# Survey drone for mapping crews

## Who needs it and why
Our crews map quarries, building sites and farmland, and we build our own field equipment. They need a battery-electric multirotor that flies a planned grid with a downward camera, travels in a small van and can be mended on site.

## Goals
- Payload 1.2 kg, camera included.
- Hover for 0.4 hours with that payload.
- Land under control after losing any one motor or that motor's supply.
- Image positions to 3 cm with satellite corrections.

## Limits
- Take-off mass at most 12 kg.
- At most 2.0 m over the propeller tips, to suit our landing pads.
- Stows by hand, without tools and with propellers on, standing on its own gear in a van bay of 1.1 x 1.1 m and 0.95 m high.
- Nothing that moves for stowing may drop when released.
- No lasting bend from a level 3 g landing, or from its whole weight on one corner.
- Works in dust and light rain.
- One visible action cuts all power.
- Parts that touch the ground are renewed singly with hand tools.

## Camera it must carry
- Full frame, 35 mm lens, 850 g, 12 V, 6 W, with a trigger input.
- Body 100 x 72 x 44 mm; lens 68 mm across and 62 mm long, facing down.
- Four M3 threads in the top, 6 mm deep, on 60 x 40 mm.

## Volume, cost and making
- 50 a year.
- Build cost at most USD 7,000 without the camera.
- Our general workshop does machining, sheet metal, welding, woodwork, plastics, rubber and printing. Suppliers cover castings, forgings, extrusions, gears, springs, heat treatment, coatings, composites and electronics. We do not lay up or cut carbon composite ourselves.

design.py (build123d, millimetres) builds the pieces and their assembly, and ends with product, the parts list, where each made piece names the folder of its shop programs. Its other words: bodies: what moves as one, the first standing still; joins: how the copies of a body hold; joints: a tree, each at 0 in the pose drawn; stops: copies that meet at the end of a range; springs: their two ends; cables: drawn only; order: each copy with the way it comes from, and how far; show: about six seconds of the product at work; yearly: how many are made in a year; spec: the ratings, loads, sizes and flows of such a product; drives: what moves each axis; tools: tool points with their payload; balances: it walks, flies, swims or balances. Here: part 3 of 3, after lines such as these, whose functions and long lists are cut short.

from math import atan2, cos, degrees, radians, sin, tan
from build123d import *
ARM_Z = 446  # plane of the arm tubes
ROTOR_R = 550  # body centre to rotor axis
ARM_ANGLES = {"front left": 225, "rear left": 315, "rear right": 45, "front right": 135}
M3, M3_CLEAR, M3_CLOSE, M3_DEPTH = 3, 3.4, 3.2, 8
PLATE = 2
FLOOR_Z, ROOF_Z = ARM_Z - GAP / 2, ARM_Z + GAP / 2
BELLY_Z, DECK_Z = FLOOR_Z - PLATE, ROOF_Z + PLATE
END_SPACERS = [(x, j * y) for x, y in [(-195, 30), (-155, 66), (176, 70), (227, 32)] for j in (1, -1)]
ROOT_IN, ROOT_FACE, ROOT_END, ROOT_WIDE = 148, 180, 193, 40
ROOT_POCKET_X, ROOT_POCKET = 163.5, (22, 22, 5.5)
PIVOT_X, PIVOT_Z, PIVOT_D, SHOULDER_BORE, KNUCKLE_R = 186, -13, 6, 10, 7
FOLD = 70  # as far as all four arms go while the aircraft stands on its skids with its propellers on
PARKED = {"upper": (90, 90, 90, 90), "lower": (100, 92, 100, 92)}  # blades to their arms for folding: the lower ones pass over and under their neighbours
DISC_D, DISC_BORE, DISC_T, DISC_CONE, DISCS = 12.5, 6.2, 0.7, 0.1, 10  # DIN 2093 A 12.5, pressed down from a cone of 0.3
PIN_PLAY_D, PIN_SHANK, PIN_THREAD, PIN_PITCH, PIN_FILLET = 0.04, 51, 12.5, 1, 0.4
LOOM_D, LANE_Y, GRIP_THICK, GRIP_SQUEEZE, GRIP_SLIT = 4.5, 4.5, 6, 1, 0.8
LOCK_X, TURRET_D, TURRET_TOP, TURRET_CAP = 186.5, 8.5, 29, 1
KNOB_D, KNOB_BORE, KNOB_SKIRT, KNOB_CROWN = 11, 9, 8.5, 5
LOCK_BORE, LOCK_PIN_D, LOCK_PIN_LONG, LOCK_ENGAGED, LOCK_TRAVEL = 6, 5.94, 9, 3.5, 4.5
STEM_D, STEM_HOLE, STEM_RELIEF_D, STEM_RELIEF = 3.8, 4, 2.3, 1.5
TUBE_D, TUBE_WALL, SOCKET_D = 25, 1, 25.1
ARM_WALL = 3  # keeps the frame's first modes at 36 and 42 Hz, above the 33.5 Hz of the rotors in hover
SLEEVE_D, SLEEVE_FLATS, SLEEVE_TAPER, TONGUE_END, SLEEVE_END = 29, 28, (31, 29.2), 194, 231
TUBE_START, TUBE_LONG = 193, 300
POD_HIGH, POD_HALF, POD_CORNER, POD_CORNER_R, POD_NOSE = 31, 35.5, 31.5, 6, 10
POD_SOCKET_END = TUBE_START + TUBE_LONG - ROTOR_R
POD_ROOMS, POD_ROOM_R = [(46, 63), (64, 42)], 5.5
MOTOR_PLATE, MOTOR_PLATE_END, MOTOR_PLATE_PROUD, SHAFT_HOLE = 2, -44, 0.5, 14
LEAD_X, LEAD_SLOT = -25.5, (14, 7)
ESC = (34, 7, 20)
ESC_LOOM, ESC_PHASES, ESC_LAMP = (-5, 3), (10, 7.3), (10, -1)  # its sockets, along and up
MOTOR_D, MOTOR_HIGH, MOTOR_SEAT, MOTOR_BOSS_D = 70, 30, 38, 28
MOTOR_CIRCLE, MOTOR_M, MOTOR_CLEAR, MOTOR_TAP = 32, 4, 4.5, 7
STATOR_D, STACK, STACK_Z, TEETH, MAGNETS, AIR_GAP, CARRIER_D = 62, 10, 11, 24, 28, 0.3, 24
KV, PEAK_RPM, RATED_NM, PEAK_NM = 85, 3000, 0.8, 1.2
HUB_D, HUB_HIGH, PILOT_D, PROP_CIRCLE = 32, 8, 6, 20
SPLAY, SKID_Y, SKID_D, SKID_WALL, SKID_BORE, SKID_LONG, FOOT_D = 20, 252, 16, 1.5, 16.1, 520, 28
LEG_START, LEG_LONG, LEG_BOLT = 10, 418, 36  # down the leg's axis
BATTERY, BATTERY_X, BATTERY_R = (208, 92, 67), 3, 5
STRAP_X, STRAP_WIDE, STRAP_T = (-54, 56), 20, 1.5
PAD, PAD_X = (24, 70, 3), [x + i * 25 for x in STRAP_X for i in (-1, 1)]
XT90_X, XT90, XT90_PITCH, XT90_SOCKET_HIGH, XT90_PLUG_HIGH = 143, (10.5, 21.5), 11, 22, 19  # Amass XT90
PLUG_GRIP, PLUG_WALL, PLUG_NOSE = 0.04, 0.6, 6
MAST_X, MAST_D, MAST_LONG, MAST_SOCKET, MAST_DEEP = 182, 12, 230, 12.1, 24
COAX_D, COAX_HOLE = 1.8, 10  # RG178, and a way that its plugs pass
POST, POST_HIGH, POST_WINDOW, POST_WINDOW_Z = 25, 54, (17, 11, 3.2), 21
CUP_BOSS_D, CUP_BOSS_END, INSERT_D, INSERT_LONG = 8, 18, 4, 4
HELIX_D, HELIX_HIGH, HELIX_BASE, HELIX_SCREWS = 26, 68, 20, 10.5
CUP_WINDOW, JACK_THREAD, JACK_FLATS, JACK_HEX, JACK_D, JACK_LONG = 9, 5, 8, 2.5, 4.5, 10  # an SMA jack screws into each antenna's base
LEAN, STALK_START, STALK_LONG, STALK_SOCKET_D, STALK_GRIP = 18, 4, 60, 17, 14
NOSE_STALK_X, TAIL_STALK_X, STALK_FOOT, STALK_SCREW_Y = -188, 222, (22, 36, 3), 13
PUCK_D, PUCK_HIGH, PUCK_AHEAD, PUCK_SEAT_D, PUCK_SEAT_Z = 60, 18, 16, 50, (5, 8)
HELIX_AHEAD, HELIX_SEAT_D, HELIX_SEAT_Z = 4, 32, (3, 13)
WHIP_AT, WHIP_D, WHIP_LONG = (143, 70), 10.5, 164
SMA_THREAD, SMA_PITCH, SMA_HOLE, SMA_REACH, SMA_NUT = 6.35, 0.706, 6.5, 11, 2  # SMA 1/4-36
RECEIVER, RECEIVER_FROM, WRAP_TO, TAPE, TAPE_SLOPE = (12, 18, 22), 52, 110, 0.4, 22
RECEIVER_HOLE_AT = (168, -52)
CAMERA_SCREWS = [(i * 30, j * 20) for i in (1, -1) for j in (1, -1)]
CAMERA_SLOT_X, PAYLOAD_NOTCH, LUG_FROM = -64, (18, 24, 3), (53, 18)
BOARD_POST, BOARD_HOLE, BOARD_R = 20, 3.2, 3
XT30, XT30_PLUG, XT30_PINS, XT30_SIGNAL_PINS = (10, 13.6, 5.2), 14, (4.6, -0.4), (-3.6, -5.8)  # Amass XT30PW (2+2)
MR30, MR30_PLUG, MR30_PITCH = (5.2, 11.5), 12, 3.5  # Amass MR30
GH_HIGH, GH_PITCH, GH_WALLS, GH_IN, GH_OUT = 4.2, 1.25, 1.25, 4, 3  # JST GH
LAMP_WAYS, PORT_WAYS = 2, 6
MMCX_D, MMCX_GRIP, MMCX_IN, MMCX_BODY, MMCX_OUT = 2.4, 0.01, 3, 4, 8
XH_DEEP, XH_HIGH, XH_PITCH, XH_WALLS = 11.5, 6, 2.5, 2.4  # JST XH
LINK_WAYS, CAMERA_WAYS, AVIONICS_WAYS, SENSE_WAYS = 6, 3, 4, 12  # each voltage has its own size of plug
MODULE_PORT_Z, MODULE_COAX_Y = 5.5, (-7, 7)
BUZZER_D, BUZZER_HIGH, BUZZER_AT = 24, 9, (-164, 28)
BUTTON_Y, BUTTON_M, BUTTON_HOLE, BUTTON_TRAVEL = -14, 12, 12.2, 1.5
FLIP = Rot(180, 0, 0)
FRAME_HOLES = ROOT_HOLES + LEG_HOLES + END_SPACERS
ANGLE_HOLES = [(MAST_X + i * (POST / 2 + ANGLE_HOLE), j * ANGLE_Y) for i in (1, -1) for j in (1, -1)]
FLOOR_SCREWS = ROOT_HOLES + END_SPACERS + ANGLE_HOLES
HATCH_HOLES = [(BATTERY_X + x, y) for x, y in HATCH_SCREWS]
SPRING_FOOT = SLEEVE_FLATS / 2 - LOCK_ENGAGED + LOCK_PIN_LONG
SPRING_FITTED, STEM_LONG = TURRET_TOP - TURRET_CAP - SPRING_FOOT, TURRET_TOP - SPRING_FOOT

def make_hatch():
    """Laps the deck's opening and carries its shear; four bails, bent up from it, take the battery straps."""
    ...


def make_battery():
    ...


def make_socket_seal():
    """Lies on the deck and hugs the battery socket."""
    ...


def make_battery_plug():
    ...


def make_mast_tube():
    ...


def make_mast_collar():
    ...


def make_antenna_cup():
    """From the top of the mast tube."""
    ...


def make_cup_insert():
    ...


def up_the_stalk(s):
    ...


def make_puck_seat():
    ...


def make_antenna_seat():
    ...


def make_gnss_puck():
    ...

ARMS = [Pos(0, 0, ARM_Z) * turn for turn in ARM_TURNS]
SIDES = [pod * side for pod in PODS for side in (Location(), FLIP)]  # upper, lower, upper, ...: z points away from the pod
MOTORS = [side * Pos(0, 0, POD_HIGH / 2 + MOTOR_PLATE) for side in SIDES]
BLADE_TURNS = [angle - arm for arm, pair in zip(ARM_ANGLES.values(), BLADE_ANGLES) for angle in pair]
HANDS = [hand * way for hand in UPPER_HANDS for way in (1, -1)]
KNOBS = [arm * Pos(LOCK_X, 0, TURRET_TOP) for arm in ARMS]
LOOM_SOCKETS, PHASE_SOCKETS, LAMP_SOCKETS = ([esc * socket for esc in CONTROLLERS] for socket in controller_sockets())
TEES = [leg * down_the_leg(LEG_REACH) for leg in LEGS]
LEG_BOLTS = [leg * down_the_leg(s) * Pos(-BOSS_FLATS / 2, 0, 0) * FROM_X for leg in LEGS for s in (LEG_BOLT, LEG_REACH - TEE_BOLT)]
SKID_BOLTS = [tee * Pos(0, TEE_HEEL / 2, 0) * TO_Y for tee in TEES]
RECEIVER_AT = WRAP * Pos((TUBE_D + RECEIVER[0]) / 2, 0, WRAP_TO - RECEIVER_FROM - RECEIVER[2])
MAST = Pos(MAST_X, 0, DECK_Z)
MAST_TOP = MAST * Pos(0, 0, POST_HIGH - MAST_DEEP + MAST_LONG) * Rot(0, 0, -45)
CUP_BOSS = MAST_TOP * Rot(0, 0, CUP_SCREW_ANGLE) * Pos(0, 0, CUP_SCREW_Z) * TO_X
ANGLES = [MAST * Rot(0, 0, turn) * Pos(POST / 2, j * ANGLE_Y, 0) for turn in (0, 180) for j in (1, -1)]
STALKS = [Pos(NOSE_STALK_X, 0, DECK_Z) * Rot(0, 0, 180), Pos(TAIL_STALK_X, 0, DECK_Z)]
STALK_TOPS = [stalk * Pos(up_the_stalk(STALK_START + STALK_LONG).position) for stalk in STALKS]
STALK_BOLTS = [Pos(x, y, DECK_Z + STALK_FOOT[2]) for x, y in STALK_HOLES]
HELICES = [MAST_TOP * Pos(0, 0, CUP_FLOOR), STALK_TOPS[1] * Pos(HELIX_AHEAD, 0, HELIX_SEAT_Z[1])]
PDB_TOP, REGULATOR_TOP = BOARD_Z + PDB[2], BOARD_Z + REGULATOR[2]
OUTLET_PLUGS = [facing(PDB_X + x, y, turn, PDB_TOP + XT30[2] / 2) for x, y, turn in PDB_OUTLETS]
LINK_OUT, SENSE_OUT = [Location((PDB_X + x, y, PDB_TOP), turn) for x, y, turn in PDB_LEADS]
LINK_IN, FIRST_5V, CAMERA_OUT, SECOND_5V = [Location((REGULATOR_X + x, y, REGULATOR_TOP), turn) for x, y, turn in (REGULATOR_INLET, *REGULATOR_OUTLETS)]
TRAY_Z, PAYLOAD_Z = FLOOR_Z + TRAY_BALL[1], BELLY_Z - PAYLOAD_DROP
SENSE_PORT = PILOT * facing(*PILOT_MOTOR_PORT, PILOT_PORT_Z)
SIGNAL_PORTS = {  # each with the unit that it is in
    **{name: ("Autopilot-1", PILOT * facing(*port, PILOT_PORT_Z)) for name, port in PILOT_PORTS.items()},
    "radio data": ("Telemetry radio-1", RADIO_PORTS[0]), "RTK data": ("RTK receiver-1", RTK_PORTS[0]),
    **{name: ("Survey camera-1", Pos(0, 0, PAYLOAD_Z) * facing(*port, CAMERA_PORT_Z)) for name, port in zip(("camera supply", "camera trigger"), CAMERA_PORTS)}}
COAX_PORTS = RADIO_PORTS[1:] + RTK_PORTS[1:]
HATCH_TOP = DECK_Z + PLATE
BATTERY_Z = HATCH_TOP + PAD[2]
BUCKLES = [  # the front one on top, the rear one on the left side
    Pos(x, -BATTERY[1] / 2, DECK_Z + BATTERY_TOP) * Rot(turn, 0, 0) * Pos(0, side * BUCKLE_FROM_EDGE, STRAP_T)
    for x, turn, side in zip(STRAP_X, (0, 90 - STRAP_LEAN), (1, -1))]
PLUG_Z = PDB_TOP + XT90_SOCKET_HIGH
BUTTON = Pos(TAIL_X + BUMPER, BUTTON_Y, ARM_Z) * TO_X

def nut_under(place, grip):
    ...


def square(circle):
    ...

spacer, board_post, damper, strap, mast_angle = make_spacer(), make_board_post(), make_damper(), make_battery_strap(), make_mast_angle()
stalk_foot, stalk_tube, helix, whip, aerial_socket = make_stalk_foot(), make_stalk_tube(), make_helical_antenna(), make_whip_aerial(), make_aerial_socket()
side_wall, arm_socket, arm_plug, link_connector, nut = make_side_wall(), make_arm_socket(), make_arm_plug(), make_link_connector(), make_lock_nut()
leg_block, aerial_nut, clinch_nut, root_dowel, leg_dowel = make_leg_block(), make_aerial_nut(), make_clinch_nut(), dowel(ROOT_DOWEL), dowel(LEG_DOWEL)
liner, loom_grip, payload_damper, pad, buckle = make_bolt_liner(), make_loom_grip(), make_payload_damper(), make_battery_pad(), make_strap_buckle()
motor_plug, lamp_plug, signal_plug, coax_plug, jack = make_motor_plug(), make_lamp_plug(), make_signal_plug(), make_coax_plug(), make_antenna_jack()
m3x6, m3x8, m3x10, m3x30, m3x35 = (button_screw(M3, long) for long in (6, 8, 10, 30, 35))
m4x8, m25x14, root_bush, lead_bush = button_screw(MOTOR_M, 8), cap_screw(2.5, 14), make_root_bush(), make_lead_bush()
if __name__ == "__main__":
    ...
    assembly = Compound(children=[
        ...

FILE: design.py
        MAST * Pos(0, 0, POST_HIGH - MAST_DEEP) * make_mast_tube(),  # Mast tube-1
        MAST * Pos(0, 0, POST_HIGH) * make_mast_collar(),  # Mast collar-1
        MAST_TOP * make_antenna_cup(),  # Antenna cup-1
        CUP_BOSS * Pos(0, 0, CUP_BOSS_END) * make_cup_insert(),  # Cup insert-1
        CUP_BOSS * Pos(0, 0, HELIX_D / 2 + 6) * m3x6,  # Cup screw, nylon patch-1
        *[place * helix for place in HELICES],  # Helical antenna
        *[place * jack for place in HELICES],  # Antenna jack
        *[stalk * stalk_foot for stalk in STALKS],  # Stalk foot
        *[place * m3x10 for place in STALK_BOLTS],  # Stalk bolt
        *[nut_under(place, STALK_FOOT[2] + PLATE) * nut for place in STALK_BOLTS],  # Stalk nut
        *[stalk * up_the_stalk(STALK_START) * stalk_tube for stalk in STALKS],  # Stalk tube
        STALK_TOPS[0] * make_puck_seat(),  # Puck seat-1
        STALK_TOPS[0] * Pos(PUCK_AHEAD, 0, PUCK_SEAT_Z[1]) * make_gnss_puck(),  # GNSS puck-1
        STALK_TOPS[1] * make_antenna_seat(),  # Antenna seat-1
        *[STALK_TOPS[1] * Pos(HELIX_AHEAD, j * HELIX_SCREWS, HELIX_SEAT_Z[0]) * FLIP * m25x14 for j in (1, -1)],  # Antenna screw, nylon patch

        Pos(BATTERY_X, 0, DECK_Z) * make_hatch(),  # Hatch-1
        *[Pos(x, y, HATCH_TOP) * m3x8 for x, y in HATCH_HOLES],  # Hatch screw, nylon patch
        *[Pos(x, y, ROOF_Z) * FLIP * clinch_nut for x, y in HATCH_HOLES],  # Hatch nut
        *[Pos(x, 0, HATCH_TOP) * pad for x in PAD_X],  # Battery pad
        Pos(BATTERY_X, 0, BATTERY_Z) * make_battery(),  # Battery-1
        *[Pos(x, 0, DECK_Z) * strap for x in STRAP_X],  # Battery strap
        *[place * buckle for place in BUCKLES],  # Strap buckle
        Pos(XT90_X, 0, DECK_Z) * make_socket_seal(),  # Socket seal-1
        Pos(XT90_X, 0, PLUG_Z) * make_battery_plug(),  # Battery plug-1
    ])


# ================================================================ Product

def copies(name, first, count=1):
    return [f"{name}-{first + k}" for k in range(count)]


def share(name, k, each=1):
    """The copies of a piece that belong to arm, motor or leg number k."""
    return copies(name, k * each + 1, each)


def point(place, *at):
    return [round(v, 3) for v in (place * Pos(*at)).position] if at else [round(v, 3) for v in place.position]


def way(place, *along):
    return [round(v, 5) for v in (Rot(*place.orientation) * Pos(*along)).position]


def made(name, material, finish):
    return {name: {"folder": name.lower().replace(" ", "_"), "material": material, "finish": finish}}


def bought(name, what, material, finish, grams, **more):
    return {name: {"bought": what, "material": material, "finish": finish, "grams": grams, **more}}


def xh(name, ways):
    return bought(name, f"JST XH {ways}-way side-entry header with its plug, 3 A", "PA6", "white plastic", ways / 5)


def gh(name, ways):
    return bought(name, f"JST GH {ways}-way latching plug, 1 A a way", "PBT", "white plastic", ways / 20)


def carbon_tube(name, d, wall, long, grams):
    return bought(name, f"roll-wrapped carbon tube {d} x {d - 2 * wall:g}, 115 GPa, {long} long", "carbon fibre", CARBON, grams)


def standard(what, finish, *names):
    return {name: {"bought": what, "finish": finish} for name in names}


def thread(male, d, pitch, at, start, end):
    return {"male": male, "d": d, "pitch": pitch, "from": [*at, start], "to": [*at, end]}


def on_circle(circle):
    return [point(at)[:2] for at in square(circle)]


LAMINATE, ALLOY, STRONG_ALLOY = "phenolic laminate", "aluminium 6061-T6", "aluminium 7075-T6"
CARBON, BLACK, NYLON, NEOPRENE = "#26282b plastic", "black anodised", "#1c1c1e plastic", ("rubber CR", "black rubber")
MOTOR = f"brushless outrunner motor 6210, {KV} KV, 24N28P, 12S 13 A, sensorless, on two 688ZZ ball bearings"
SWITCH = "sealed arming push button M12, momentary, 36 V 2 A"
STRAP = "hook-and-loop strap 20 x 400 with buckle"
LOCKED, PATCHED = ", thread lock", ", nylon patch"  # a patch where liquid would crack an antenna's case, and on the hatch, which is opened often

pieces = {
    **made("Top deck", ALLOY, BLACK), **made("Bottom plate", ALLOY, BLACK), **made("Hatch", "aluminium 5052-H32", BLACK),
    **made("Autopilot tray", LAMINATE, CARBON), **made("Payload plate", LAMINATE, CARBON),
    **made("Side wall", "PA12", NYLON), **made("Nose wall", "PA12", NYLON), **made("Tail wall", "PA12", NYLON),
    **made("Belly housing", "PA12", NYLON), **made("Spacer", ALLOY, BLACK), **made("Leg block", ALLOY, BLACK),
    **made("Side strip", "PET", "white plastic"), **made("Nose strip", "PET", "white plastic"), **made("Tail strip", "PET", "white plastic"),
    **made("Arm root", STRONG_ALLOY, BLACK), **made("Arm sleeve", STRONG_ALLOY, BLACK),
    **made("Hinge pin", "stainless steel 420", "stainless steel"), **made("Friction washer", "phosphor bronze", "bronze"),
    **made("Lock pin", "stainless steel 420", "stainless steel"), **made("Lock knob", ALLOY, "aluminium"), **made("Lock spring", "stainless steel 304", "stainless steel"),
    **made("Bolt liner", "stainless steel 304", "stainless steel"), **made("Motor pod", ALLOY, BLACK), **made("Clamp collar", ALLOY, BLACK),
    **made("Motor plate", STRONG_ALLOY, BLACK), **made("Hub cap", ALLOY, BLACK),
    **made("Leg socket", ALLOY, BLACK), **made("Skid tee", ALLOY, BLACK), **made("Skid foot", "rubber EPDM", "black rubber"),
    **made("Battery pad", *NEOPRENE), **made("Loom grip", *NEOPRENE), **made("Lead seal", *NEOPRENE), **made("Socket seal", *NEOPRENE),
    **made("Mast post", ALLOY, BLACK), **made("Mast angle", "aluminium 6063-T6", "aluminium"), **made("Mast collar", ALLOY, BLACK),
    **made("Antenna cup", "PA12", "#3a3a3c plastic"), **made("Stalk foot", "PA12", NYLON),
    **made("Puck seat", "PA12", NYLON), **made("Antenna seat", "PA12", "#4a4a48 plastic"),
    **made("Distribution board", "FR4", "green plastic"), **made("Regulator board", "FR4", "green plastic"),

    **carbon_tube("Arm tube", TUBE_D, ARM_WALL, TUBE_LONG, 96), **carbon_tube("Leg tube", TUBE_D, TUBE_WALL, LEG_LONG, 49),
    **carbon_tube("Skid tube", SKID_D, SKID_WALL, SKID_LONG, 55),
    **carbon_tube("Mast tube", MAST_D, TUBE_WALL, MAST_LONG, 12), **carbon_tube("Stalk tube", MAST_D, TUBE_WALL, STALK_LONG, 3),
    **bought("Disc spring", "disc spring DIN 2093 A, 12.5 x 6.2 x 0.7, 660 N, zinc flake coated", "spring steel 51CrV4", "grey steel", 0.51),
    **bought("Motor base", MOTOR, "aluminium 7075", BLACK, 44, threads=[thread(False, MOTOR_M, 0.7, at, 0, MOTOR_TAP) for at in on_circle(MOTOR_CIRCLE)]),
    **bought("Motor stator", MOTOR, "silicon steel", "grey steel", 72),
    **bought("Motor winding", MOTOR, "copper", "copper", 48),
    **bought("Motor bearing outer ring", MOTOR, "bearing steel", "steel", 2.6),
    **bought("Motor bearing inner ring", MOTOR, "bearing steel", "steel", 1.4),
    **bought("Motor shaft", MOTOR, "stainless steel", "steel", 16),
    **bought("Motor magnet ring", MOTOR, "steel and neodymium", "#151515 paint", 62),
    **bought("Motor bell", MOTOR, "aluminium 7075", BLACK, 34, threads=[thread(False, M3, 0.5, at, MOTOR_SEAT, MOTOR_SEAT - M3_DEPTH) for at in on_circle(PROP_CIRCLE)]),
    **bought("Propeller CCW", "carbon propeller 25 x 8.5 in, two blades, CCW", "carbon fibre", "#41474d plastic", 62),
    **bought("Propeller CW", "carbon propeller 25 x 8.5 in, two blades, CW", "carbon fibre", "#41474d plastic", 62),
    **bought("Speed controller", "brushless speed controller 20 A, 12S, potted, with heat spreader and sockets", "FR4 and aluminium", "#20242c plastic", 16),
    **bought("Tip lamp", "LED navigation lamp 48 V 1 W", "PC", "white plastic", 4),
    **bought("Battery", "lithium battery 12S 44.4 V 16 Ah 710 Wh, 125 A peak, with capped balance lead", "pouch cells in PVC sleeve", "#5f8fd8 plastic", 2750),
    **bought("Battery strap", STRAP, "fabric", "black fabric", 8, flexible=True), **bought("Strap buckle", STRAP, "acetal", NYLON, 1),
    **bought("Battery socket", "XT90 board socket, 90 A, 120 A burst", "PA6", "yellow plastic", 8),
    **bought("Battery plug", "XT90-S anti-spark plug, 90 A, 120 A burst", "PA6", "yellow plastic", 9),
    **bought("Arm socket", "XT30PW (2+2) board socket, 15 A, with two signal pins", "PA6", "yellow plastic", 1.8),
    **bought("Arm plug", "XT30 (2+2) plug, 15 A, with two signal pins", "PA6", "yellow plastic", 1.5),
    **bought("Motor plug", "MR30 three-pole plug, 15 A", "PA6", "yellow plastic", 1.3),
    **bought("Coax plug", "MMCX straight plug for RG178", "brass", "gold", 0.6),
    **gh("Lamp plug", LAMP_WAYS), **gh("Signal plug", PORT_WAYS), **gh("Sense plug", SENSE_WAYS),
    **xh("Link connector", LINK_WAYS), **xh("Camera connector", CAMERA_WAYS), **xh("Avionics connector", AVIONICS_WAYS), **xh("Sense connector", SENSE_WAYS),
    **bought("Autopilot", "autopilot 5 V 3 W with two supply inputs, three IMUs and two barometers", "aluminium and ABS", "#303236 plastic", 70),
    **bought("Telemetry radio", "telemetry radio 900 MHz, 5 V 1 W, two antenna ports", "FR4 and aluminium", "#38506c plastic", 22),
    **bought("RTK receiver", "dual-antenna RTK GNSS receiver 5 V 1 W", "aluminium", "#8a2a24 paint", 32),
    **bought("Control receiver", "radio control receiver 2.4 GHz, 5 V", "ABS", NYLON, 9),
    **bought("Receiver tape", "self-adhesive cloth tape, 38 wide", "fabric", "white fabric", 3, flexible=True),
    **bought("Buzzer", "piezo buzzer 5 V", "ABS", NYLON, 4),
    **bought("GNSS puck", "GNSS receiver with compass, CAN, 5 V", "ASA", "#24272b plastic", 40),
    **bought("Helical antenna", "multiband helical GNSS antenna, SMA", "ASA", NYLON, 26,
             threads=[thread(False, SMA_THREAD, SMA_PITCH, (0, 0), 0, JACK_THREAD + 1), *[thread(False, 2.5, 0.45, (0, j * HELIX_SCREWS), 0, 6) for j in (1, -1)]]),
    **bought("Antenna jack", "SMA straight jack for RG178", "brass", "gold", 2.5, threads=[thread(True, SMA_THREAD, SMA_PITCH, (0, 0), 0, JACK_THREAD)]),
    **bought("Whip aerial", "dipole whip antenna 900 MHz, SMA", "TPU and brass", NYLON, 16, threads=[thread(False, SMA_THREAD, SMA_PITCH, (0, 0), 0, -8)]),
    **bought("Aerial socket", "SMA right-angle bulkhead socket", "brass", "gold", 4, threads=[thread(True, SMA_THREAD, SMA_PITCH, (0, 0), 0, -SMA_REACH)]),
    **bought("Aerial nut", "SMA bulkhead nut 1/4-36, serrated", "brass", "gold", 0.4, threads=[thread(False, SMA_THREAD, SMA_PITCH, (0, 0), 0, -SMA_NUT)]),
    **bought("Survey camera", "full-frame survey camera with 35 mm lens, 12 V 6 W", "magnesium and glass", "#18181a paint", 850, threads=[thread(False, M3, 0.5, at, 0, -6) for at in CAMERA_SCREWS]),
    **bought("Damper", "hollow damping ball 11 x 10 for 6 holes, 0.25 N/mm", "silicone", "#58b8d0 rubber", 0.65),
    **bought("Payload damper", "hollow damping ball 14 x 12 for 8 holes, 1.5 N/mm", "silicone", "black rubber", 1),
    **bought("Root bush", "flanged cable sleeve for a 16 hole, 32 long", "silicone", "black rubber", 2),
    **bought("Lead bush", "oval cable bush for a 14 x 7 hole", "silicone", "black rubber", 0.3),
    **bought("Deck bush", "flanged cable bush for a 10 hole", "silicone", "black rubber", 0.2),
    **bought("Board post", "aluminium hexagon spacer M3 x 20, threaded, 5.5 across flats", "aluminium", "aluminium", 1, threads=[thread(False, M3, 0.5, (0, 0), 0, BOARD_POST)]),
    **bought("Arming switch", SWITCH, "aluminium", BLACK, 3, threads=[thread(True, BUTTON_M, 0.75, (0, 0), 0, -12)]),
    **bought("Arming button", SWITCH, "aluminium", BLACK, 0.4),
    **bought("Arming switch nut", SWITCH, "nickel brass", "nickel", 1.1, threads=[thread(False, BUTTON_M, 0.75, (0, 0), 0, -3)]),
    **bought("Mast thumb screw", "knurled thumb screw M3 x 30, aluminium head", "stainless steel", "#c0281e paint", 3, threads=[thread(True, M3, 0.5, (0, 0), 0, -30)]),
    **bought("Mast thumb nut", "knurled thumb nut M3, aluminium", "aluminium", "#c0281e paint", 0.6, threads=[thread(False, M3, 0.5, (0, 0), 0, 5)]),

    **standard("ISO7380 M3x6", "blackened steel", "Camera screw" + LOCKED),
    **standard("ISO7380 M3x8", "blackened steel", *[name + LOCKED for name in ("Floor screw", "Deck screw", "Plate screw", "Post screw", "Board screw", "Belly screw")]),
    **standard("ISO7380 M3x8", "stainless steel", "Mast screw" + LOCKED, "Hatch screw" + PATCHED),
    **standard("ISO7380 M3x10", "stainless steel", "Angle screw" + LOCKED, "Stalk bolt"),
    **standard("ISO7380 M3x30", "stainless steel", "Skid bolt"),
    **standard("ISO7380 M3x35", "blackened steel", "Arm bolt", "Leg bolt"),
    **standard("ISO7380 M4x8", "blackened steel", "Motor screw" + LOCKED),
    **standard("ISO4762 M2.5x14", "blackened steel", "Antenna screw" + PATCHED),
    **standard("ISO4762 M3x12", "stainless steel", "Collar screw" + LOCKED),
    **standard("ISO4762 M3x16", "blackened steel", "Hub screw" + LOCKED),
    **standard("ISO4762 M3x20", "blackened steel", "Leg screw" + LOCKED),
    **standard("ISO10511 M3", "blackened steel", "Arm nut", "Leg nut", "Skid nut", "Stalk nut"),
    **standard("ISO7040 M6", "stainless steel", "Hinge nut"),
    **standard("ISO7380 M3x6", "stainless steel", "Cup screw" + PATCHED),
    **standard("ISO4026 M3x6", "stainless steel", "Steady screw" + LOCKED),
    **standard("ISO2338 3x6", "stainless steel", "Root dowel"), **standard("ISO2338 3x12", "stainless steel", "Leg dowel"),
    **standard("CLINCH M3", "zinc steel", "Belly nut", "Hatch nut"),  # for sheet of HRB 80 or softer; pressed in after anodising
    **standard("INSERT M3x4", "brass", "Cup insert"),
}
pieces["Hinge pin"]["threads"] = [thread(True, PIVOT_D, PIN_PITCH, (0, 0), -PIN_SHANK, PIN_THREAD - PIN_SHANK)]
pieces["Lock pin"]["threads"] = [thread(True, M3, 0.5, (0, 0), KNOB_CROWN, STEM_RELIEF)]
pieces["Lock knob"]["threads"] = [thread(False, M3, 0.5, (0, 0), 0, KNOB_CROWN)]

ARM_NAMES = list(ARM_ANGLES)
ROTOR_NAMES = [f"{arm} {layer} rotor" for arm in ARM_NAMES for layer in ("upper", "lower")]
PROPELLER_COPIES = [f"Propeller {'CCW' if hand > 0 else 'CW'}-{j // 2 + 1}" for j, hand in enumerate(HANDS)]


def motor_fixed(j):
    return [f"Motor {part}-{j + 1}" for part in ("base", "stator", "winding")] + share("Motor bearing outer ring", j, 2)


def motor_turning(j):
    return [f"Motor {part}-{j + 1}" for part in ("bell", "magnet ring", "shaft")] + share("Motor bearing inner ring", j, 2)


bodies, joints, stops, springs, drives, joins = {"frame": ["Bottom plate-1"]}, [], [], [], [], []
PARK = [(PARKED["lower" if j % 2 else "upper"][j // 2] - turn) % 180 for j, turn in enumerate(BLADE_TURNS)]  # what each rotor turns before its arm folds

for k, (name, arm) in enumerate(zip(ARM_NAMES, ARMS)):
    n = k + 1
    bodies[f"{name} arm"] = [f"{part}-{n}" for part in ("Arm sleeve", "Arm tube", "Loom grip", "Motor pod", "Clamp collar", "Collar screw" + LOCKED, "Tip lamp", "Lamp plug")] + [
        *share("Friction washer", k, 2), *share("Arm bolt", k, 3), *share("Arm nut", k, 3), *share("Bolt liner", k, 3),
        *share("Speed controller", k, 2), *share("Arm plug", 4 + k, 2), *share("Motor plug", k, 2), *share("Motor plate", k, 2), *share("Lead bush", k, 2),
        *share("Plate screw" + LOCKED, k, 8), *share("Motor screw" + LOCKED, k, 8), *motor_fixed(2 * k), *motor_fixed(2 * k + 1)]
    bodies[f"{name} knob"] = [f"Lock pin-{n}", f"Lock knob-{n}"]
    joints += [
        {"name": f"{name} lock", "type": "slide", "on": "frame", "moves": f"{name} knob", "at": point(KNOBS[k]), "axis": [0, 0, 1], "range": [0, LOCK_TRAVEL]},
        {"name": f"{name} fold", "type": "hinge", "on": "frame", "moves": f"{name} arm", "at": point(arm, PIVOT_X, 0, PIVOT_Z), "axis": way(arm, 0, 1, 0),
         "range": [0, FOLD], "holds_by": [f"Friction washer-{2 * n}", f"Arm root-{n}"],
         "after": {f"{name} lock": LOCK_TRAVEL, ROTOR_NAMES[2 * k]: PARK[2 * k], ROTOR_NAMES[2 * k + 1]: PARK[2 * k + 1]}}]
    stops += [{"joint": f"{name} fold", "at": at, "between": [f"Arm sleeve-{n}", f"Arm root-{n}"]} for at in (0, FOLD)]
    stops += [{"joint": f"{name} lock", "at": at, "between": [f"{part}-{n}", f"Arm root-{n}"]} for at, part in ((0, "Lock knob"), (LOCK_TRAVEL, "Lock pin"))]
    springs.append({"copy": f"Lock spring-{n}", "from": [f"{name} knob", point(arm, LOCK_X, 0, SPRING_FOOT)], "to": ["frame", point(arm, LOCK_X, 0, SPRING_FOOT + SPRING_FITTED)]})
    joins += [*[[part, f"Arm sleeve-{n}", "glue"] for part in [f"Arm tube-{n}", *share("Friction washer", k, 2)]],  # epoxy
              *[[part, f"Motor pod-{n}", "glue"] for part in [f"Tip lamp-{n}", *share("Speed controller", k, 2)]],  # thermal silicone, which peels for repair
              [f"Lock knob-{n}", f"Lock pin-{n}", "glue"],  # thread lock
              [f"Clamp collar-{n}", f"Motor pod-{n}", "clamp"], [f"Loom grip-{n}", f"Arm tube-{n}", "press"],
              *[[part, f"Arm root-{n}", "press"] for part in [f"Root bush-{n}", *share("Root dowel", k, 2)]]]

for j, (name, motor) in enumerate(zip(ROTOR_NAMES, MOTORS)):
    bodies[name] = [*motor_turning(j), PROPELLER_COPIES[j], f"Hub cap-{j + 1}", *share("Hub screw" + LOCKED, j, 4)]
    joints.append({"name": name, "type": "hinge", "on": f"{ARM_NAMES[j // 2]} arm", "moves": name, "at": point(motor), "axis": [0, 0, 1]})
    joins.append([f"Lead bush-{j + 1}", f"Motor plate-{j + 1}", "press"])
    drives.append({"joint": name, "by": [f"Motor stator-{j + 1}", f"Motor magnet ring-{j + 1}"], "rated": RATED_NM, "peak": PEAK_NM, "speed": 6 * PEAK_RPM})

ON_DISTRIBUTION = ["Battery socket-1", *copies("Arm socket", 1, 8), "Link connector-1", "Sense connector-1"]
ON_REGULATORS = ["Link connector-2", *copies("Avionics connector", 1, 2), "Camera connector-1"]
SIGNAL_PLUGS = dict(zip(SIGNAL_PORTS, copies("Signal plug", 1, len(SIGNAL_PORTS))))
PLUGGED = {  # each plug: what it goes into, and its place
    **{SIGNAL_PLUGS[name]: port for name, port in SIGNAL_PORTS.items()}, "Sense plug-1": ("Autopilot-1", SENSE_PORT),
    **{f"Coax plug-{n + 1}": ("Telemetry radio-1" if n < 2 else "RTK receiver-1", place) for n, place in enumerate(COAX_PORTS)},
    **{f"Arm plug-{n + 1}": (f"Arm socket-{n + 1}", place) for n, place in enumerate(OUTLET_PLUGS)},
    **{f"Arm plug-{j + 9}": (f"Speed controller-{j + 1}", place) for j, place in enumerate(LOOM_SOCKETS)},
    **{f"Motor plug-{j + 1}": (f"Speed controller-{j + 1}", place) for j, place in enumerate(PHASE_SOCKETS)},
    **{f"Lamp plug-{k + 1}": (f"Speed controller-{2 * k + 1}", place) for k, place in enumerate(LAMP_SOCKETS[::2])}}

bodies["button"] = ["Arming button-1"]
joints.append({"name": "arming", "type": "slide", "on": "frame", "moves": "button", "at": point(BUTTON), "axis": [-1, 0, 0], "range": [0, BUTTON_TRAVEL]})

joins += [
    *[[f"{name}-1", "Top deck-1", "glue"] for name in ("Side strip", "Nose strip", "Tail strip", "Socket seal")],
    *[[pad, "Hatch-1", "glue"] for pad in copies("Battery pad", 1, len(PAD_X))],
    *[[f"{name}-1", "Bottom plate-1", "glue"] for name in ("Telemetry radio", "RTK receiver", "Buzzer")],
    ["Autopilot-1", "Autopilot tray-1", "glue"], ["GNSS puck-1", "Puck seat-1", "glue"],
    ["Receiver tape-1", "Leg tube-2", "glue"], ["Receiver tape-1", "Control receiver-1", "glue"],
    # Epoxy
    ["Mast collar-1", "Mast tube-1", "glue"], ["Antenna cup-1", "Mast tube-1", "glue"],
    *[[f"Stalk tube-{n}", f"Stalk foot-{n}", "glue"] for n in (1, 2)], ["Puck seat-1", "Stalk tube-1", "glue"], ["Antenna seat-1", "Stalk tube-2", "glue"],
    *[[f"Skid foot-{n + 1}", f"Skid tube-{n // 2 + 1}", "press"] for n in range(4)],
    *[[part, "Bottom plate-1", "press"] for part in copies("Belly nut", 1, 4) + copies("Lead bush", 9, 2)],
    *[[part, "Top deck-1", "press"] for part in copies("Hatch nut", 1, len(HATCH_HOLES)) + copies("Deck bush", 1, 3)], ["Lead seal-1", "Mast post-1", "press"],
    *[[f"Leg dowel-{n}", f"Leg block-{n}", "press"] for n in range(1, 5)],
    *[[ball, plate, "press"] for ball in copies("Damper", 1, 4) for plate in ("Bottom plate-1", "Autopilot tray-1")],
    *[[ball, plate, "press"] for ball in copies("Payload damper", 1, 4) for plate in ("Belly housing-1", "Payload plate-1")],
    ["Cup insert-1", "Antenna cup-1", "press"],  # melted in with an iron
    *[[socket, "Distribution board-1", "solder"] for socket in ON_DISTRIBUTION], *[[socket, "Regulator board-1", "solder"] for socket in ON_REGULATORS],
    ["Battery plug-1", "Battery socket-1", "press"], *[[plug, unit, "press"] for plug, (unit, _) in PLUGGED.items()],  # held by their sprung contacts or latches
    ["Mast post-1", "Mast tube-1", "clamp"],
    *[[strap, "Battery-1", "tie"] for strap in copies("Battery strap", 1, 2)],  # drawn tight through a buckle and closed by hook and loop
]


# ---- Cables

def cable(d, colour, corners, body=lambda at: "frame"):
    """A lead from corner to corner, bent round each at a little over three times its diameter."""
    corners, through = [Vector(*c) for c in corners], []
    legs = [(b - a).normalized() for a, b in zip(corners, corners[1:])]
    through.append((corners[0], legs[0]))
    for corner, before, after in zip(corners[1:], legs, legs[1:]):
        back = 3.2 * d * tan(radians(before.get_angle(after)) / 2)
        through += [(corner - before * back, before), (corner + after * back, after)] if back > 0.05 else [(corner, before)]
    through.append((corners[-1], legs[-1]))
    return {"d": d, "finish": f"{colour} rubber", "through": [[body(at), [round(v, 2) for v in at], [round(v, 4) for v in along]] for at, along in through]}


def lead_end(connector, out=0):
    return point(connector, out, 0, XH_HIGH / 2)


def plug_end(name, out=0):
    return point(SIGNAL_PORTS[name][1], 0, 0, GH_OUT + out)


PHASE_D, MAIN_D, LOOM_Z = 2, 6.5, PDB_TOP + XT30[2] / 2
# The right side's looms, from the middle outward: their corners in the body, and where they join their arm's line.
# A fold draws 14 mm of each through the root's bush; these bends give it, and the grip in the tube pushes it back.
LOOM_WAYS = [([(53, 7.2, LOOM_Z), (30, 34, LOOM_Z), (-6, 34, LOOM_Z), (-6, 80.3, ARM_Z)], 118),
             ([(50, 21.6, LOOM_Z), (32, 40, LOOM_Z), (2, 40, LOOM_Z), (2, 86.6, ARM_Z)], 118),
             ([(58, 36, LOOM_Z), (26, 36, ARM_Z - 1), (26, 86.6, ARM_Z)], 118), ([(58, 50.4, LOOM_Z), (36, 50.4, ARM_Z), (36, 80.3, ARM_Z)], 118)]

# Rails
#   44.4 V, 36 A in hover, 89 A with all eight motors at their peak: battery (125 A), two 8 AWG leads, XT90 plug (90 A; pulled to cut all power),
#     distribution board with its shunts. A flight pack has no cut-off, which would drop the aircraft: each outlet has its fuse,
#     and the autopilot lands on low voltage.
#   44.4 V, 4.5 A in hover, 11 A peak, eight times: 15 A fuse, XT30 outlet, a sheathed loom of two 18 AWG cores and a signal pair through root, fold and tube,
#     20 A speed controller, MR30 plug, three phase leads, motor. Each upper controller also feeds its arm's tip lamp.
#     The motors have no brakes or encoders: the controllers read back EMF.
#   44.4 V, 0.4 A, three times: a 1.6 A fuse on the distribution board, a pair of cores in the link lead, and a converter on the regulator board.
#   5 V, 2.5 A, twice, from two of these converters: the autopilot's two supply inputs, either of which carries it;
#     from its ports the puck, RTK receiver, telemetry radio, control receiver, buzzer and current sensor.
#   12 V, 1 A, from the third: the camera, whose trigger comes from the autopilot. A fault here blows its own fuse only.
# The autopilot's eight motor signals go by the sense lead and the distribution board into the looms. The arming button and the radio's motor cut stop all eight.
cables = []

for j, side in enumerate(SIDES):
    k, lane = j // 2, -(-1) ** j
    arm, (rear, right) = ARMS[k], (along > 0 for along in way(ARMS[k], 1, 0, 0)[:2])
    hand = 1 if right else -1
    row = 2 * rear + (lane != hand)
    corners, meets = LOOM_WAYS[row]
    on_arm = lambda at, k=k: f"{ARM_NAMES[k]} arm" if Vector(at.X, at.Y).length > PIVOT_X else "frame"
    cables.append(cable(LOOM_D, "black", [
        point(OUTLET_PLUGS[4 + row if right else 3 - row], 0, 0, XT30_PLUG), *[(x, hand * y, z) for x, y, z in corners],
        *[point(arm, x, lane * LANE_Y, 0) for x in (meets, ROOT_IN - 2, ROOT_POCKET_X, TONGUE_END, ROTOR_R + POD_SOCKET_END)],
        point(side, ESC_LOOM[0], -LANE_Y, ESC_LOOM[1]), point(LOOM_SOCKETS[j], 0, 0, XT30_PLUG)], on_arm))
    for phase in (-1, 0, 1):  # a loop lets the motor be lifted off its pod and unplugged
        x, z, far, back, y = ESC_PHASES[0] + MR30_PITCH * phase, ESC_PHASES[1], -18 - 2.5 * phase, -9 - 2.5 * phase, -3 * phase
        corners = [(x, POD_ROOMS[0][1] / 2 - ESC[1] - MR30_PLUG, z), (x, far, z), (back, far, z), (back, y, z), (LEAD_X, y, z), (LEAD_X, y, POD_HIGH / 2 + MOTOR_PLATE + STACK_Z - 3)]
        cables.append(cable(PHASE_D, "black", [point(side, *c) for c in corners], on_arm))
    if j % 2 == 0:
        for colour, core in (("red", GH_PITCH / 2), ("black", -GH_PITCH / 2)):  # to the tip lamp
            x, z = ESC_LAMP[0] + core, ESC_LAMP[1]
            cables.append(cable(1.2, colour, [point(side, *c) for c in [(x, POD_ROOMS[0][1] / 2 - ESC[1] - GH_OUT, z), (x, core, z), (POD_HALF - 6, core, z)]], on_arm))

PLUG_TOP, BATTERY_END = PLUG_Z + XT90_PLUG_HIGH, BATTERY_X + BATTERY[0] / 2 - 1
LOW, UNDER_BOARDS, COAX_Z, WHIP_Z, WHIP_END = FLOOR_Z + MODULE_PORT_Z, FLOOR_Z + 13, FLOOR_Z + 3, FLOOR_Z + 7, WHIP_AT[0] - 3.5
COAX_ENDS = [[point(port, 0, 0, MMCX_OUT + out) for out in (0, 16)] for port in COAX_PORTS]
cables += [
    cable(MAIN_D, "red", [(XT90_X, XT90_PITCH / 2, PLUG_TOP), (XT90_X, XT90_PITCH / 2, 551), (172, 42, 551), (172, 42, 484), (BATTERY_END, 38, 484)]),
    cable(MAIN_D, "black", [(XT90_X, -XT90_PITCH / 2, PLUG_TOP), (XT90_X, -XT90_PITCH / 2, 553), (120, 31, 553), (120, 31, 470), (124, -47, 470), (103, -69, 472), (80, -BATTERY[1] / 2, 478)]),
    cable(3, "white", [(BATTERY_END, -6, 498), (120, -6, 498), (120, 16, 498), (BATTERY_END, 16, 498)]),  # balance lead, tucked back into the sleeve
    cable(3, "red", [lead_end(LINK_OUT), lead_end(LINK_OUT, 13), (100, 80, LOW), (-100, 80, LOW), lead_end(LINK_IN, 27), lead_end(LINK_IN)]),  # to the regulators
    cable(4, "grey", [lead_end(SENSE_OUT), lead_end(SENSE_OUT, 15), (98, -74, UNDER_BOARDS), (98, -9, UNDER_BOARDS),
                      point(SENSE_PORT, 0, 0, GH_OUT + 14), point(SENSE_PORT, 0, 0, GH_OUT)]),  # motor signals, current and voltage
    *[cable(3, "red", [lead_end(outlet), lead_end(outlet, 7), plug_end(name, 7), plug_end(name)]) for outlet, name in ((FIRST_5V, "5 V first"), (SECOND_5V, "5 V second"))],
    cable(2.2, "red", [lead_end(CAMERA_OUT), (CAMERA_SLOT_X, 0, lead_end(CAMERA_OUT)[2]), (CAMERA_SLOT_X, 0, PAYLOAD_Z), plug_end("camera supply", 11), plug_end("camera supply")]),
    cable(2, "grey", [plug_end("trigger"), plug_end("trigger", 14), (CAMERA_SLOT_X, 3, LOW), (CAMERA_SLOT_X, 3, PAYLOAD_Z), plug_end("camera trigger", 11), plug_end("camera trigger")]),
    cable(3, "black", [*[point(STALKS[0] * up_the_stalk(s)) for s in (STALK_START + STALK_LONG + 8.4, -24)], (-78, -5, UNDER_BOARDS), plug_end("puck", 10), plug_end("puck")]),
    cable(2, "black", [(BUZZER_AT[0] + BUZZER_D / 2, BUZZER_AT[1], LOW), (-78, BUZZER_AT[1], LOW), (-56, 38, UNDER_BOARDS), plug_end("buzzer", 13), plug_end("buzzer")]),
    *[cable(2.4, "grey", [plug_end(module), (-46, y * 56, LOW), (-46, y * 35, LOW), plug_end(name, 9.5), plug_end(name)])
      for module, name, y in (("radio data", "telemetry", -1), ("RTK data", "RTK", 1))],
    cable(COAX_D, "black", [*COAX_ENDS[0], (115, -WHIP_AT[1], WHIP_Z), (WHIP_END, -WHIP_AT[1], WHIP_Z)]),  # coaxial leads
    cable(COAX_D, "black", [*COAX_ENDS[1], (84, -49, WHIP_Z), (96, WHIP_AT[1], WHIP_Z), (WHIP_END, WHIP_AT[1], WHIP_Z)]),
    cable(COAX_D, "black", [point(HELICES[0], 0, 0, -JACK_LONG), *[(x, y, COAX_Z) for x, y in ((MAST_X, 0), (MAST_X, 30), (150, 54), (70, 54))], *COAX_ENDS[2][::-1]]),
    cable(COAX_D, "black", [*[point(HELICES[1], 0, 0, -JACK_LONG - out) for out in (0, 2)],
                            *[point(STALKS[1] * up_the_stalk(s)) for s in (STALK_START + STALK_LONG - 12, (COAX_Z - DECK_Z) / cos(radians(LEAN)))],
                            *[(x, y, COAX_Z) for x, y in ((215, 22), (200, 46), (150, 59), (70, 63))], *COAX_ENDS[3][::-1]]),
    cable(2, "blue", [point(BUTTON, 0, 0, -22), (175, BUTTON_Y, ARM_Z), (158, BUTTON_Y, UNDER_BOARDS), (135, BUTTON_Y, UNDER_BOARDS), (105, 15, UNDER_BOARDS),
                      plug_end("button", 14), plug_end("button")]),
    cable(2, "white", [point(RECEIVER_AT, 2, 0, RECEIVER[2]), point(RECEIVER_AT, 2, 0, RECEIVER[2] + 8), (50, -112, 392), (118, -104, 404), (160, -74, 408), (*RECEIVER_HOLE_AT, 408),
                       (*RECEIVER_HOLE_AT, UNDER_BOARDS - 3), (110, 5, UNDER_BOARDS - 3), plug_end("receiver", 14), plug_end("receiver")]),
]


# ---- Order of assembly

ABOVE, BELOW = [0, 0, 1], [0, 0, -1]


def put(what, side=None, travel=40):
    return {"put": [what] if isinstance(what, str) else what, **({"from": side, "travel": travel} if side else {})}


def bolted(bolt, nut, place):
    return [put(bolt, way(place, 0, 0, 1), 45), put(nut, way(place, 0, 0, -1), 10)]


def plugged(*plugs):
    return [put(plug, way(PLUGGED[plug][1], 0, 0, 1), PLUG_NOSE + 2) for plug in plugs]


def root_steps(k):
    n = k + 1
    return [{"group": f"root {n}", "steps": [
        put(f"Arm root-{n}"), put(share("Root dowel", k, 2), BELOW, 10), put(f"Root bush-{n}", way(ARMS[k], -1, 0, 0)),
        put(f"Lock spring-{n}", BELOW, 55), put(f"Lock pin-{n}", BELOW, 60), put(f"Lock knob-{n}", ABOVE, 20)]},
        {"group": f"block {n}", "steps": [put(f"Leg block-{n}"), put(f"Leg dowel-{n}", BELOW, 10)]}, put(f"@root {n}", ABOVE), put(f"@block {n}", ABOVE)]


def motor_group(j):
    out, back = way(SIDES[j], 0, 0, 1), way(SIDES[j], 0, 0, -1)
    return {"group": f"motor {j + 1}", "steps": [
        put(f"Motor plate-{j + 1}"), put(motor_fixed(j) + motor_turning(j), out), put(share("Motor screw" + LOCKED, j, 4), back, 15), put(f"Lead bush-{j + 1}", back, 10)]}


def arm_steps(k):
    n, arm = k + 1, ARMS[k]
    out, inward, near, far = way(arm, 1, 0, 0), way(arm, -1, 0, 0), way(arm, 0, 1, 0), way(arm, 0, -1, 0)
    steps = [put(f"Motor pod-{n}"), put(f"Tip lamp-{n}", out, 15), put(share("Speed controller", k, 2), ABOVE), put(f"Clamp collar-{n}", inward, 20),
             put(f"Arm tube-{n}", inward, 70), put(f"Loom grip-{n}", inward, 10), put(f"Arm sleeve-{n}", inward, 50),
             *[put(washer, side, 5) for washer, side in zip(share("Friction washer", k, 2), (near, far))],
             put(share("Bolt liner", k, 3), ABOVE, 35), *bolted(share("Arm bolt", k, 3), share("Arm nut", k, 3), arm), put(f"Collar screw{LOCKED}-{n}", ABOVE, 20),
             *plugged(*share("Arm plug", 4 + k, 2), f"Lamp plug-{n}", *share("Motor plug", k, 2))]
    for j, side in ((2 * k, ABOVE), (2 * k + 1, BELOW)):
        steps += [put(f"@motor {j + 1}", side), put(share("Plate screw" + LOCKED, j, 4), side)]
    return [motor_group(2 * k), motor_group(2 * k + 1), {"group": f"arm {n}", "steps": steps}, put(f"@arm {n}", BELOW, 45),
            {"put": [f"Hinge pin-{n}"], "path": [[52 * v for v in near], [0, 0, 1.75], [8 * v for v in near]]},  # its head passes over the bottom plate
            *[put(part, far, 20) for part in [*share("Disc spring", k, DISCS), f"Hinge nut-{n}"]], put(f"Steady screw{LOCKED}-{n}", near, 10)]


def leg_steps(k):
    n, tee = k + 1, TEES[k]
    down, ends = way(tee, 0, 0, -1), (way(tee, 1, 0, 0), way(tee, -1, 0, 0))
    return [{"group": f"leg {n}", "steps": [
        put(f"Leg socket-{n}"), put(f"Leg tube-{n}", down, 50), *bolted(f"Leg bolt-{2 * k + 1}", f"Leg nut-{2 * k + 1}", LEG_BOLTS[2 * k]),
        put(f"Skid tee-{n}", down), *bolted(f"Leg bolt-{2 * n}", f"Leg nut-{2 * n}", LEG_BOLTS[2 * k + 1]), put(f"Skid tube-{n}", ends[0], 300),
        *bolted(f"Skid bolt-{n}", f"Skid nut-{n}", SKID_BOLTS[k]), *[put(foot, end) for foot, end in zip(share("Skid foot", k, 2), ends)]]},
        put(f"@leg {n}", BELOW), put(share("Leg screw" + LOCKED, k, 4), BELOW, 25)]


def stalk_steps(k, seat):
    up = way(STALKS[k] * up_the_stalk(0), 0, 0, 1)
    return [put(f"Stalk foot-{k + 1}", ABOVE), *bolted(share("Stalk bolt", k, 2), share("Stalk nut", k, 2), STALKS[k]),
            put(f"Stalk tube-{k + 1}", up), put(seat, up)]


LAST_PLUGS = [SIGNAL_PLUGS["puck"], *copies("Coax plug", 3, 2)]  # their leads come down the stalks and the mast, and are plugged in through the hatchway
CAMERA_PLUGS = [SIGNAL_PLUGS[name] for name in ("camera supply", "camera trigger")]

order = [
    put("Bottom plate-1"), put(copies("Belly nut", 1, 4), ABOVE, 10), *[step for k in range(4) for step in root_steps(k)],
    put(copies("Spacer", 1, len(END_SPACERS + ANGLE_HOLES)), ABOVE), put(copies("Floor screw" + LOCKED, 1, len(FLOOR_SCREWS)), BELOW, 15),
    put(copies("Lead bush", 9, 2), ABOVE, 10), put(copies("Board post", 1, 8), ABOVE), put(copies("Post screw" + LOCKED, 1, 8), BELOW, 15),
    *leg_steps(0), *leg_steps(1),
    put("Control receiver-1", [1, 0, 0], 20), {"put": ["Receiver tape-1"], "in_place": "wound"},
    put(copies("Damper", 1, 4), ABOVE), put("Autopilot tray-1", ABOVE), put("Autopilot-1", ABOVE),
    put(["Telemetry radio-1", "RTK receiver-1", "Buzzer-1"], ABOVE), put(copies("Aerial socket", 1, 2), ABOVE),
    put(copies("Aerial nut", 1, 2), BELOW, 15), put(copies("Whip aerial", 1, 2), BELOW, 20),
    {"group": "camera", "steps": [put("Survey camera-1"), put("Payload plate-1", ABOVE), put(copies("Camera screw" + LOCKED, 1, 4), ABOVE), *plugged(*CAMERA_PLUGS)]},
    {"group": "payload", "steps": [put("Belly housing-1"), put(copies("Payload damper", 1, 4), ABOVE), put("@camera", ABOVE, 130)]},
    put("@payload", BELOW), put(copies("Belly screw" + LOCKED, 1, 4), BELOW, 15),
    {"group": "distribution", "steps": [put("Distribution board-1"), put(ON_DISTRIBUTION, ABOVE)]},
    {"group": "regulators", "steps": [put("Regulator board-1"), put(ON_REGULATORS, ABOVE)]},
    put("@distribution", ABOVE), put("@regulators", ABOVE), put(copies("Board screw" + LOCKED, 1, 8), ABOVE),
    *plugged("Sense plug-1", *copies("Coax plug", 1, 2), *[plug for plug in SIGNAL_PLUGS.values() if plug not in LAST_PLUGS + CAMERA_PLUGS]),
    *[step for k in range(4) for step in arm_steps(k)], *plugged(*copies("Arm plug", 1, 8)),
    {"group": "tail", "steps": [put("Tail wall-1"), put(["Arming switch-1", "Arming button-1"], [1, 0, 0]), put("Arming switch nut-1", [-1, 0, 0], 25)]},
    put("@tail", ABOVE, 50), put(["Side wall-1", "Side wall-2", "Nose wall-1"], ABOVE, 50),
    *[{"group": f"antenna {n}", "steps": [put(f"Helical antenna-{n}"), put(f"Antenna jack-{n}", BELOW, 10)]} for n in (1, 2)],
    {"group": "short antenna", "steps": [put("Antenna seat-1"), put("@antenna 2", ABOVE), put(copies("Antenna screw" + PATCHED, 1, 2), BELOW, 20)]},
    {"group": "deck", "steps": [
        put("Top deck-1"), put(copies("Hatch nut", 1, len(HATCH_HOLES)), BELOW, 10),
        *[put(f"{name}-1", ABOVE) for name in ("Side strip", "Nose strip", "Tail strip")],
        *stalk_steps(0, "Puck seat-1"), *stalk_steps(1, "@short antenna"), put("GNSS puck-1", ABOVE),
        put(copies("Deck bush", 1, 3), BELOW, 10)]},  # the puck's plug passes the bare hole, and the soft bush is drawn over it
    put("@deck", ABOVE), put(copies("Deck screw" + LOCKED, 1, len(FRAME_HOLES)), ABOVE, 15), put("Socket seal-1", ABOVE, 15),
    {"group": "mast foot", "steps": [put("Mast post-1"), *[step for n, angle in enumerate(ANGLES, 1) for step in (
        put(f"Mast angle-{n}", way(angle, 1, 0, 0), 10), put(f"Mast screw{LOCKED}-{n}", way(angle, 1, 0, 0), 25))]]},
    put("@mast foot", ABOVE), put(copies("Angle screw" + LOCKED, 1, 4), ABOVE, 20),
    put("Mast tube-1", ABOVE), put("Mast collar-1", ABOVE, 220), put("Mast thumb screw-1", [0, -1, 0]), put("Mast thumb nut-1", [0, 1, 0], 10),
    put("Antenna cup-1", ABOVE), put("@antenna 1", ABOVE), *[put(name, way(CUP_BOSS, 0, 0, 1), 10) for name in ("Cup insert-1", f"Cup screw{PATCHED}-1")],
    {"put": ["Lead seal-1"], "path": [[0, 0, GRIP_THICK + 1], [-20, 0, 0]]},  # through the post's window and onto the lead, once its plug is down
    *plugged(SIGNAL_PLUGS["puck"]),
    *[{"put": [plug], "path": [[8, 0, 0], [0, 0, 22], [0, 30 - PLUGGED[plug][1].position.Y, 0], [0, 0, 30]]} for plug in LAST_PLUGS[1:]],
    put("Hatch-1", ABOVE), put(copies("Hatch screw" + PATCHED, 1, len(HATCH_HOLES)), ABOVE, 15), put(copies("Battery pad", 1, len(PAD_X)), ABOVE, 15),
    *[step for first, side in ((0, ABOVE), (1, BELOW)) for step in (
        put(PROPELLER_COPIES[first::2], side, 25), put(copies("Hub cap", 1, 8)[first::2], side, 10),
        put([name for j in range(first, 8, 2) for name in share("Hub screw" + LOCKED, j, 4)], side, 20))],
    put("Battery-1", ABOVE, 60),
    {"put": copies("Battery strap", 1, 2), "in_place": "threaded"}, *[put(f"Strap buckle-{n}", way(place, 0, 0, 1), 10) for n, place in enumerate(BUCKLES, 1)],
    put("Battery plug-1", ABOVE, 20),
]



def spun(anticlockwise, clockwise, rest=(0,) * 8):
    return {name: 360 * (anticlockwise if hand > 0 else -clockwise) + more for name, hand, more in zip(ROTOR_NAMES, HANDS, rest)}


def each_arm(joint, value):
    return {f"{name} {joint}": value for name in ARM_NAMES}


show = [
    {"move": {"arming": BUTTON_TRAVEL}, "seconds": 0.2}, {"move": {"arming": 0}, "seconds": 0.2},
    {"move": spun(1, 1), "seconds": 0.7, "steady": True}, {"move": spun(4, 4), "seconds": 1.2, "steady": True},
    {"move": spun(7, 5), "seconds": 1, "steady": True}, {"move": spun(7, 6, PARK), "seconds": 0.7},
    {"move": each_arm("lock", LOCK_TRAVEL), "seconds": 0.3}, {"move": each_arm("fold", FOLD), "seconds": 1.8}, {"move": each_arm("lock", 0), "seconds": 0.2},
]

product = {
    "name": "Coaxial X8 survey drone",
    "yearly": 50,
    "pieces": pieces,
    "bodies": bodies,
    "joins": joins,
    "joints": joints,
    "stops": stops,
    "springs": springs,
    "drives": drives,
    "tools": [{"on": "Payload plate-1", "at": [0, 0, PAYLOAD_Z], "payload_kg": 1.2}],
    "balances": True,
    "cables": cables,
    "order": order,
    "show": show,
    "spec": {"grams": 11900,
             "volts": 44.4, "watts": 1610, "run_hours": 0.4, "use": "outdoor", "rpm": PEAK_RPM,
             "loads": [{"on": "Motor pod-1", "newtons": 65, "way": ABOVE}]},  # a pair of rotors at full thrust
}
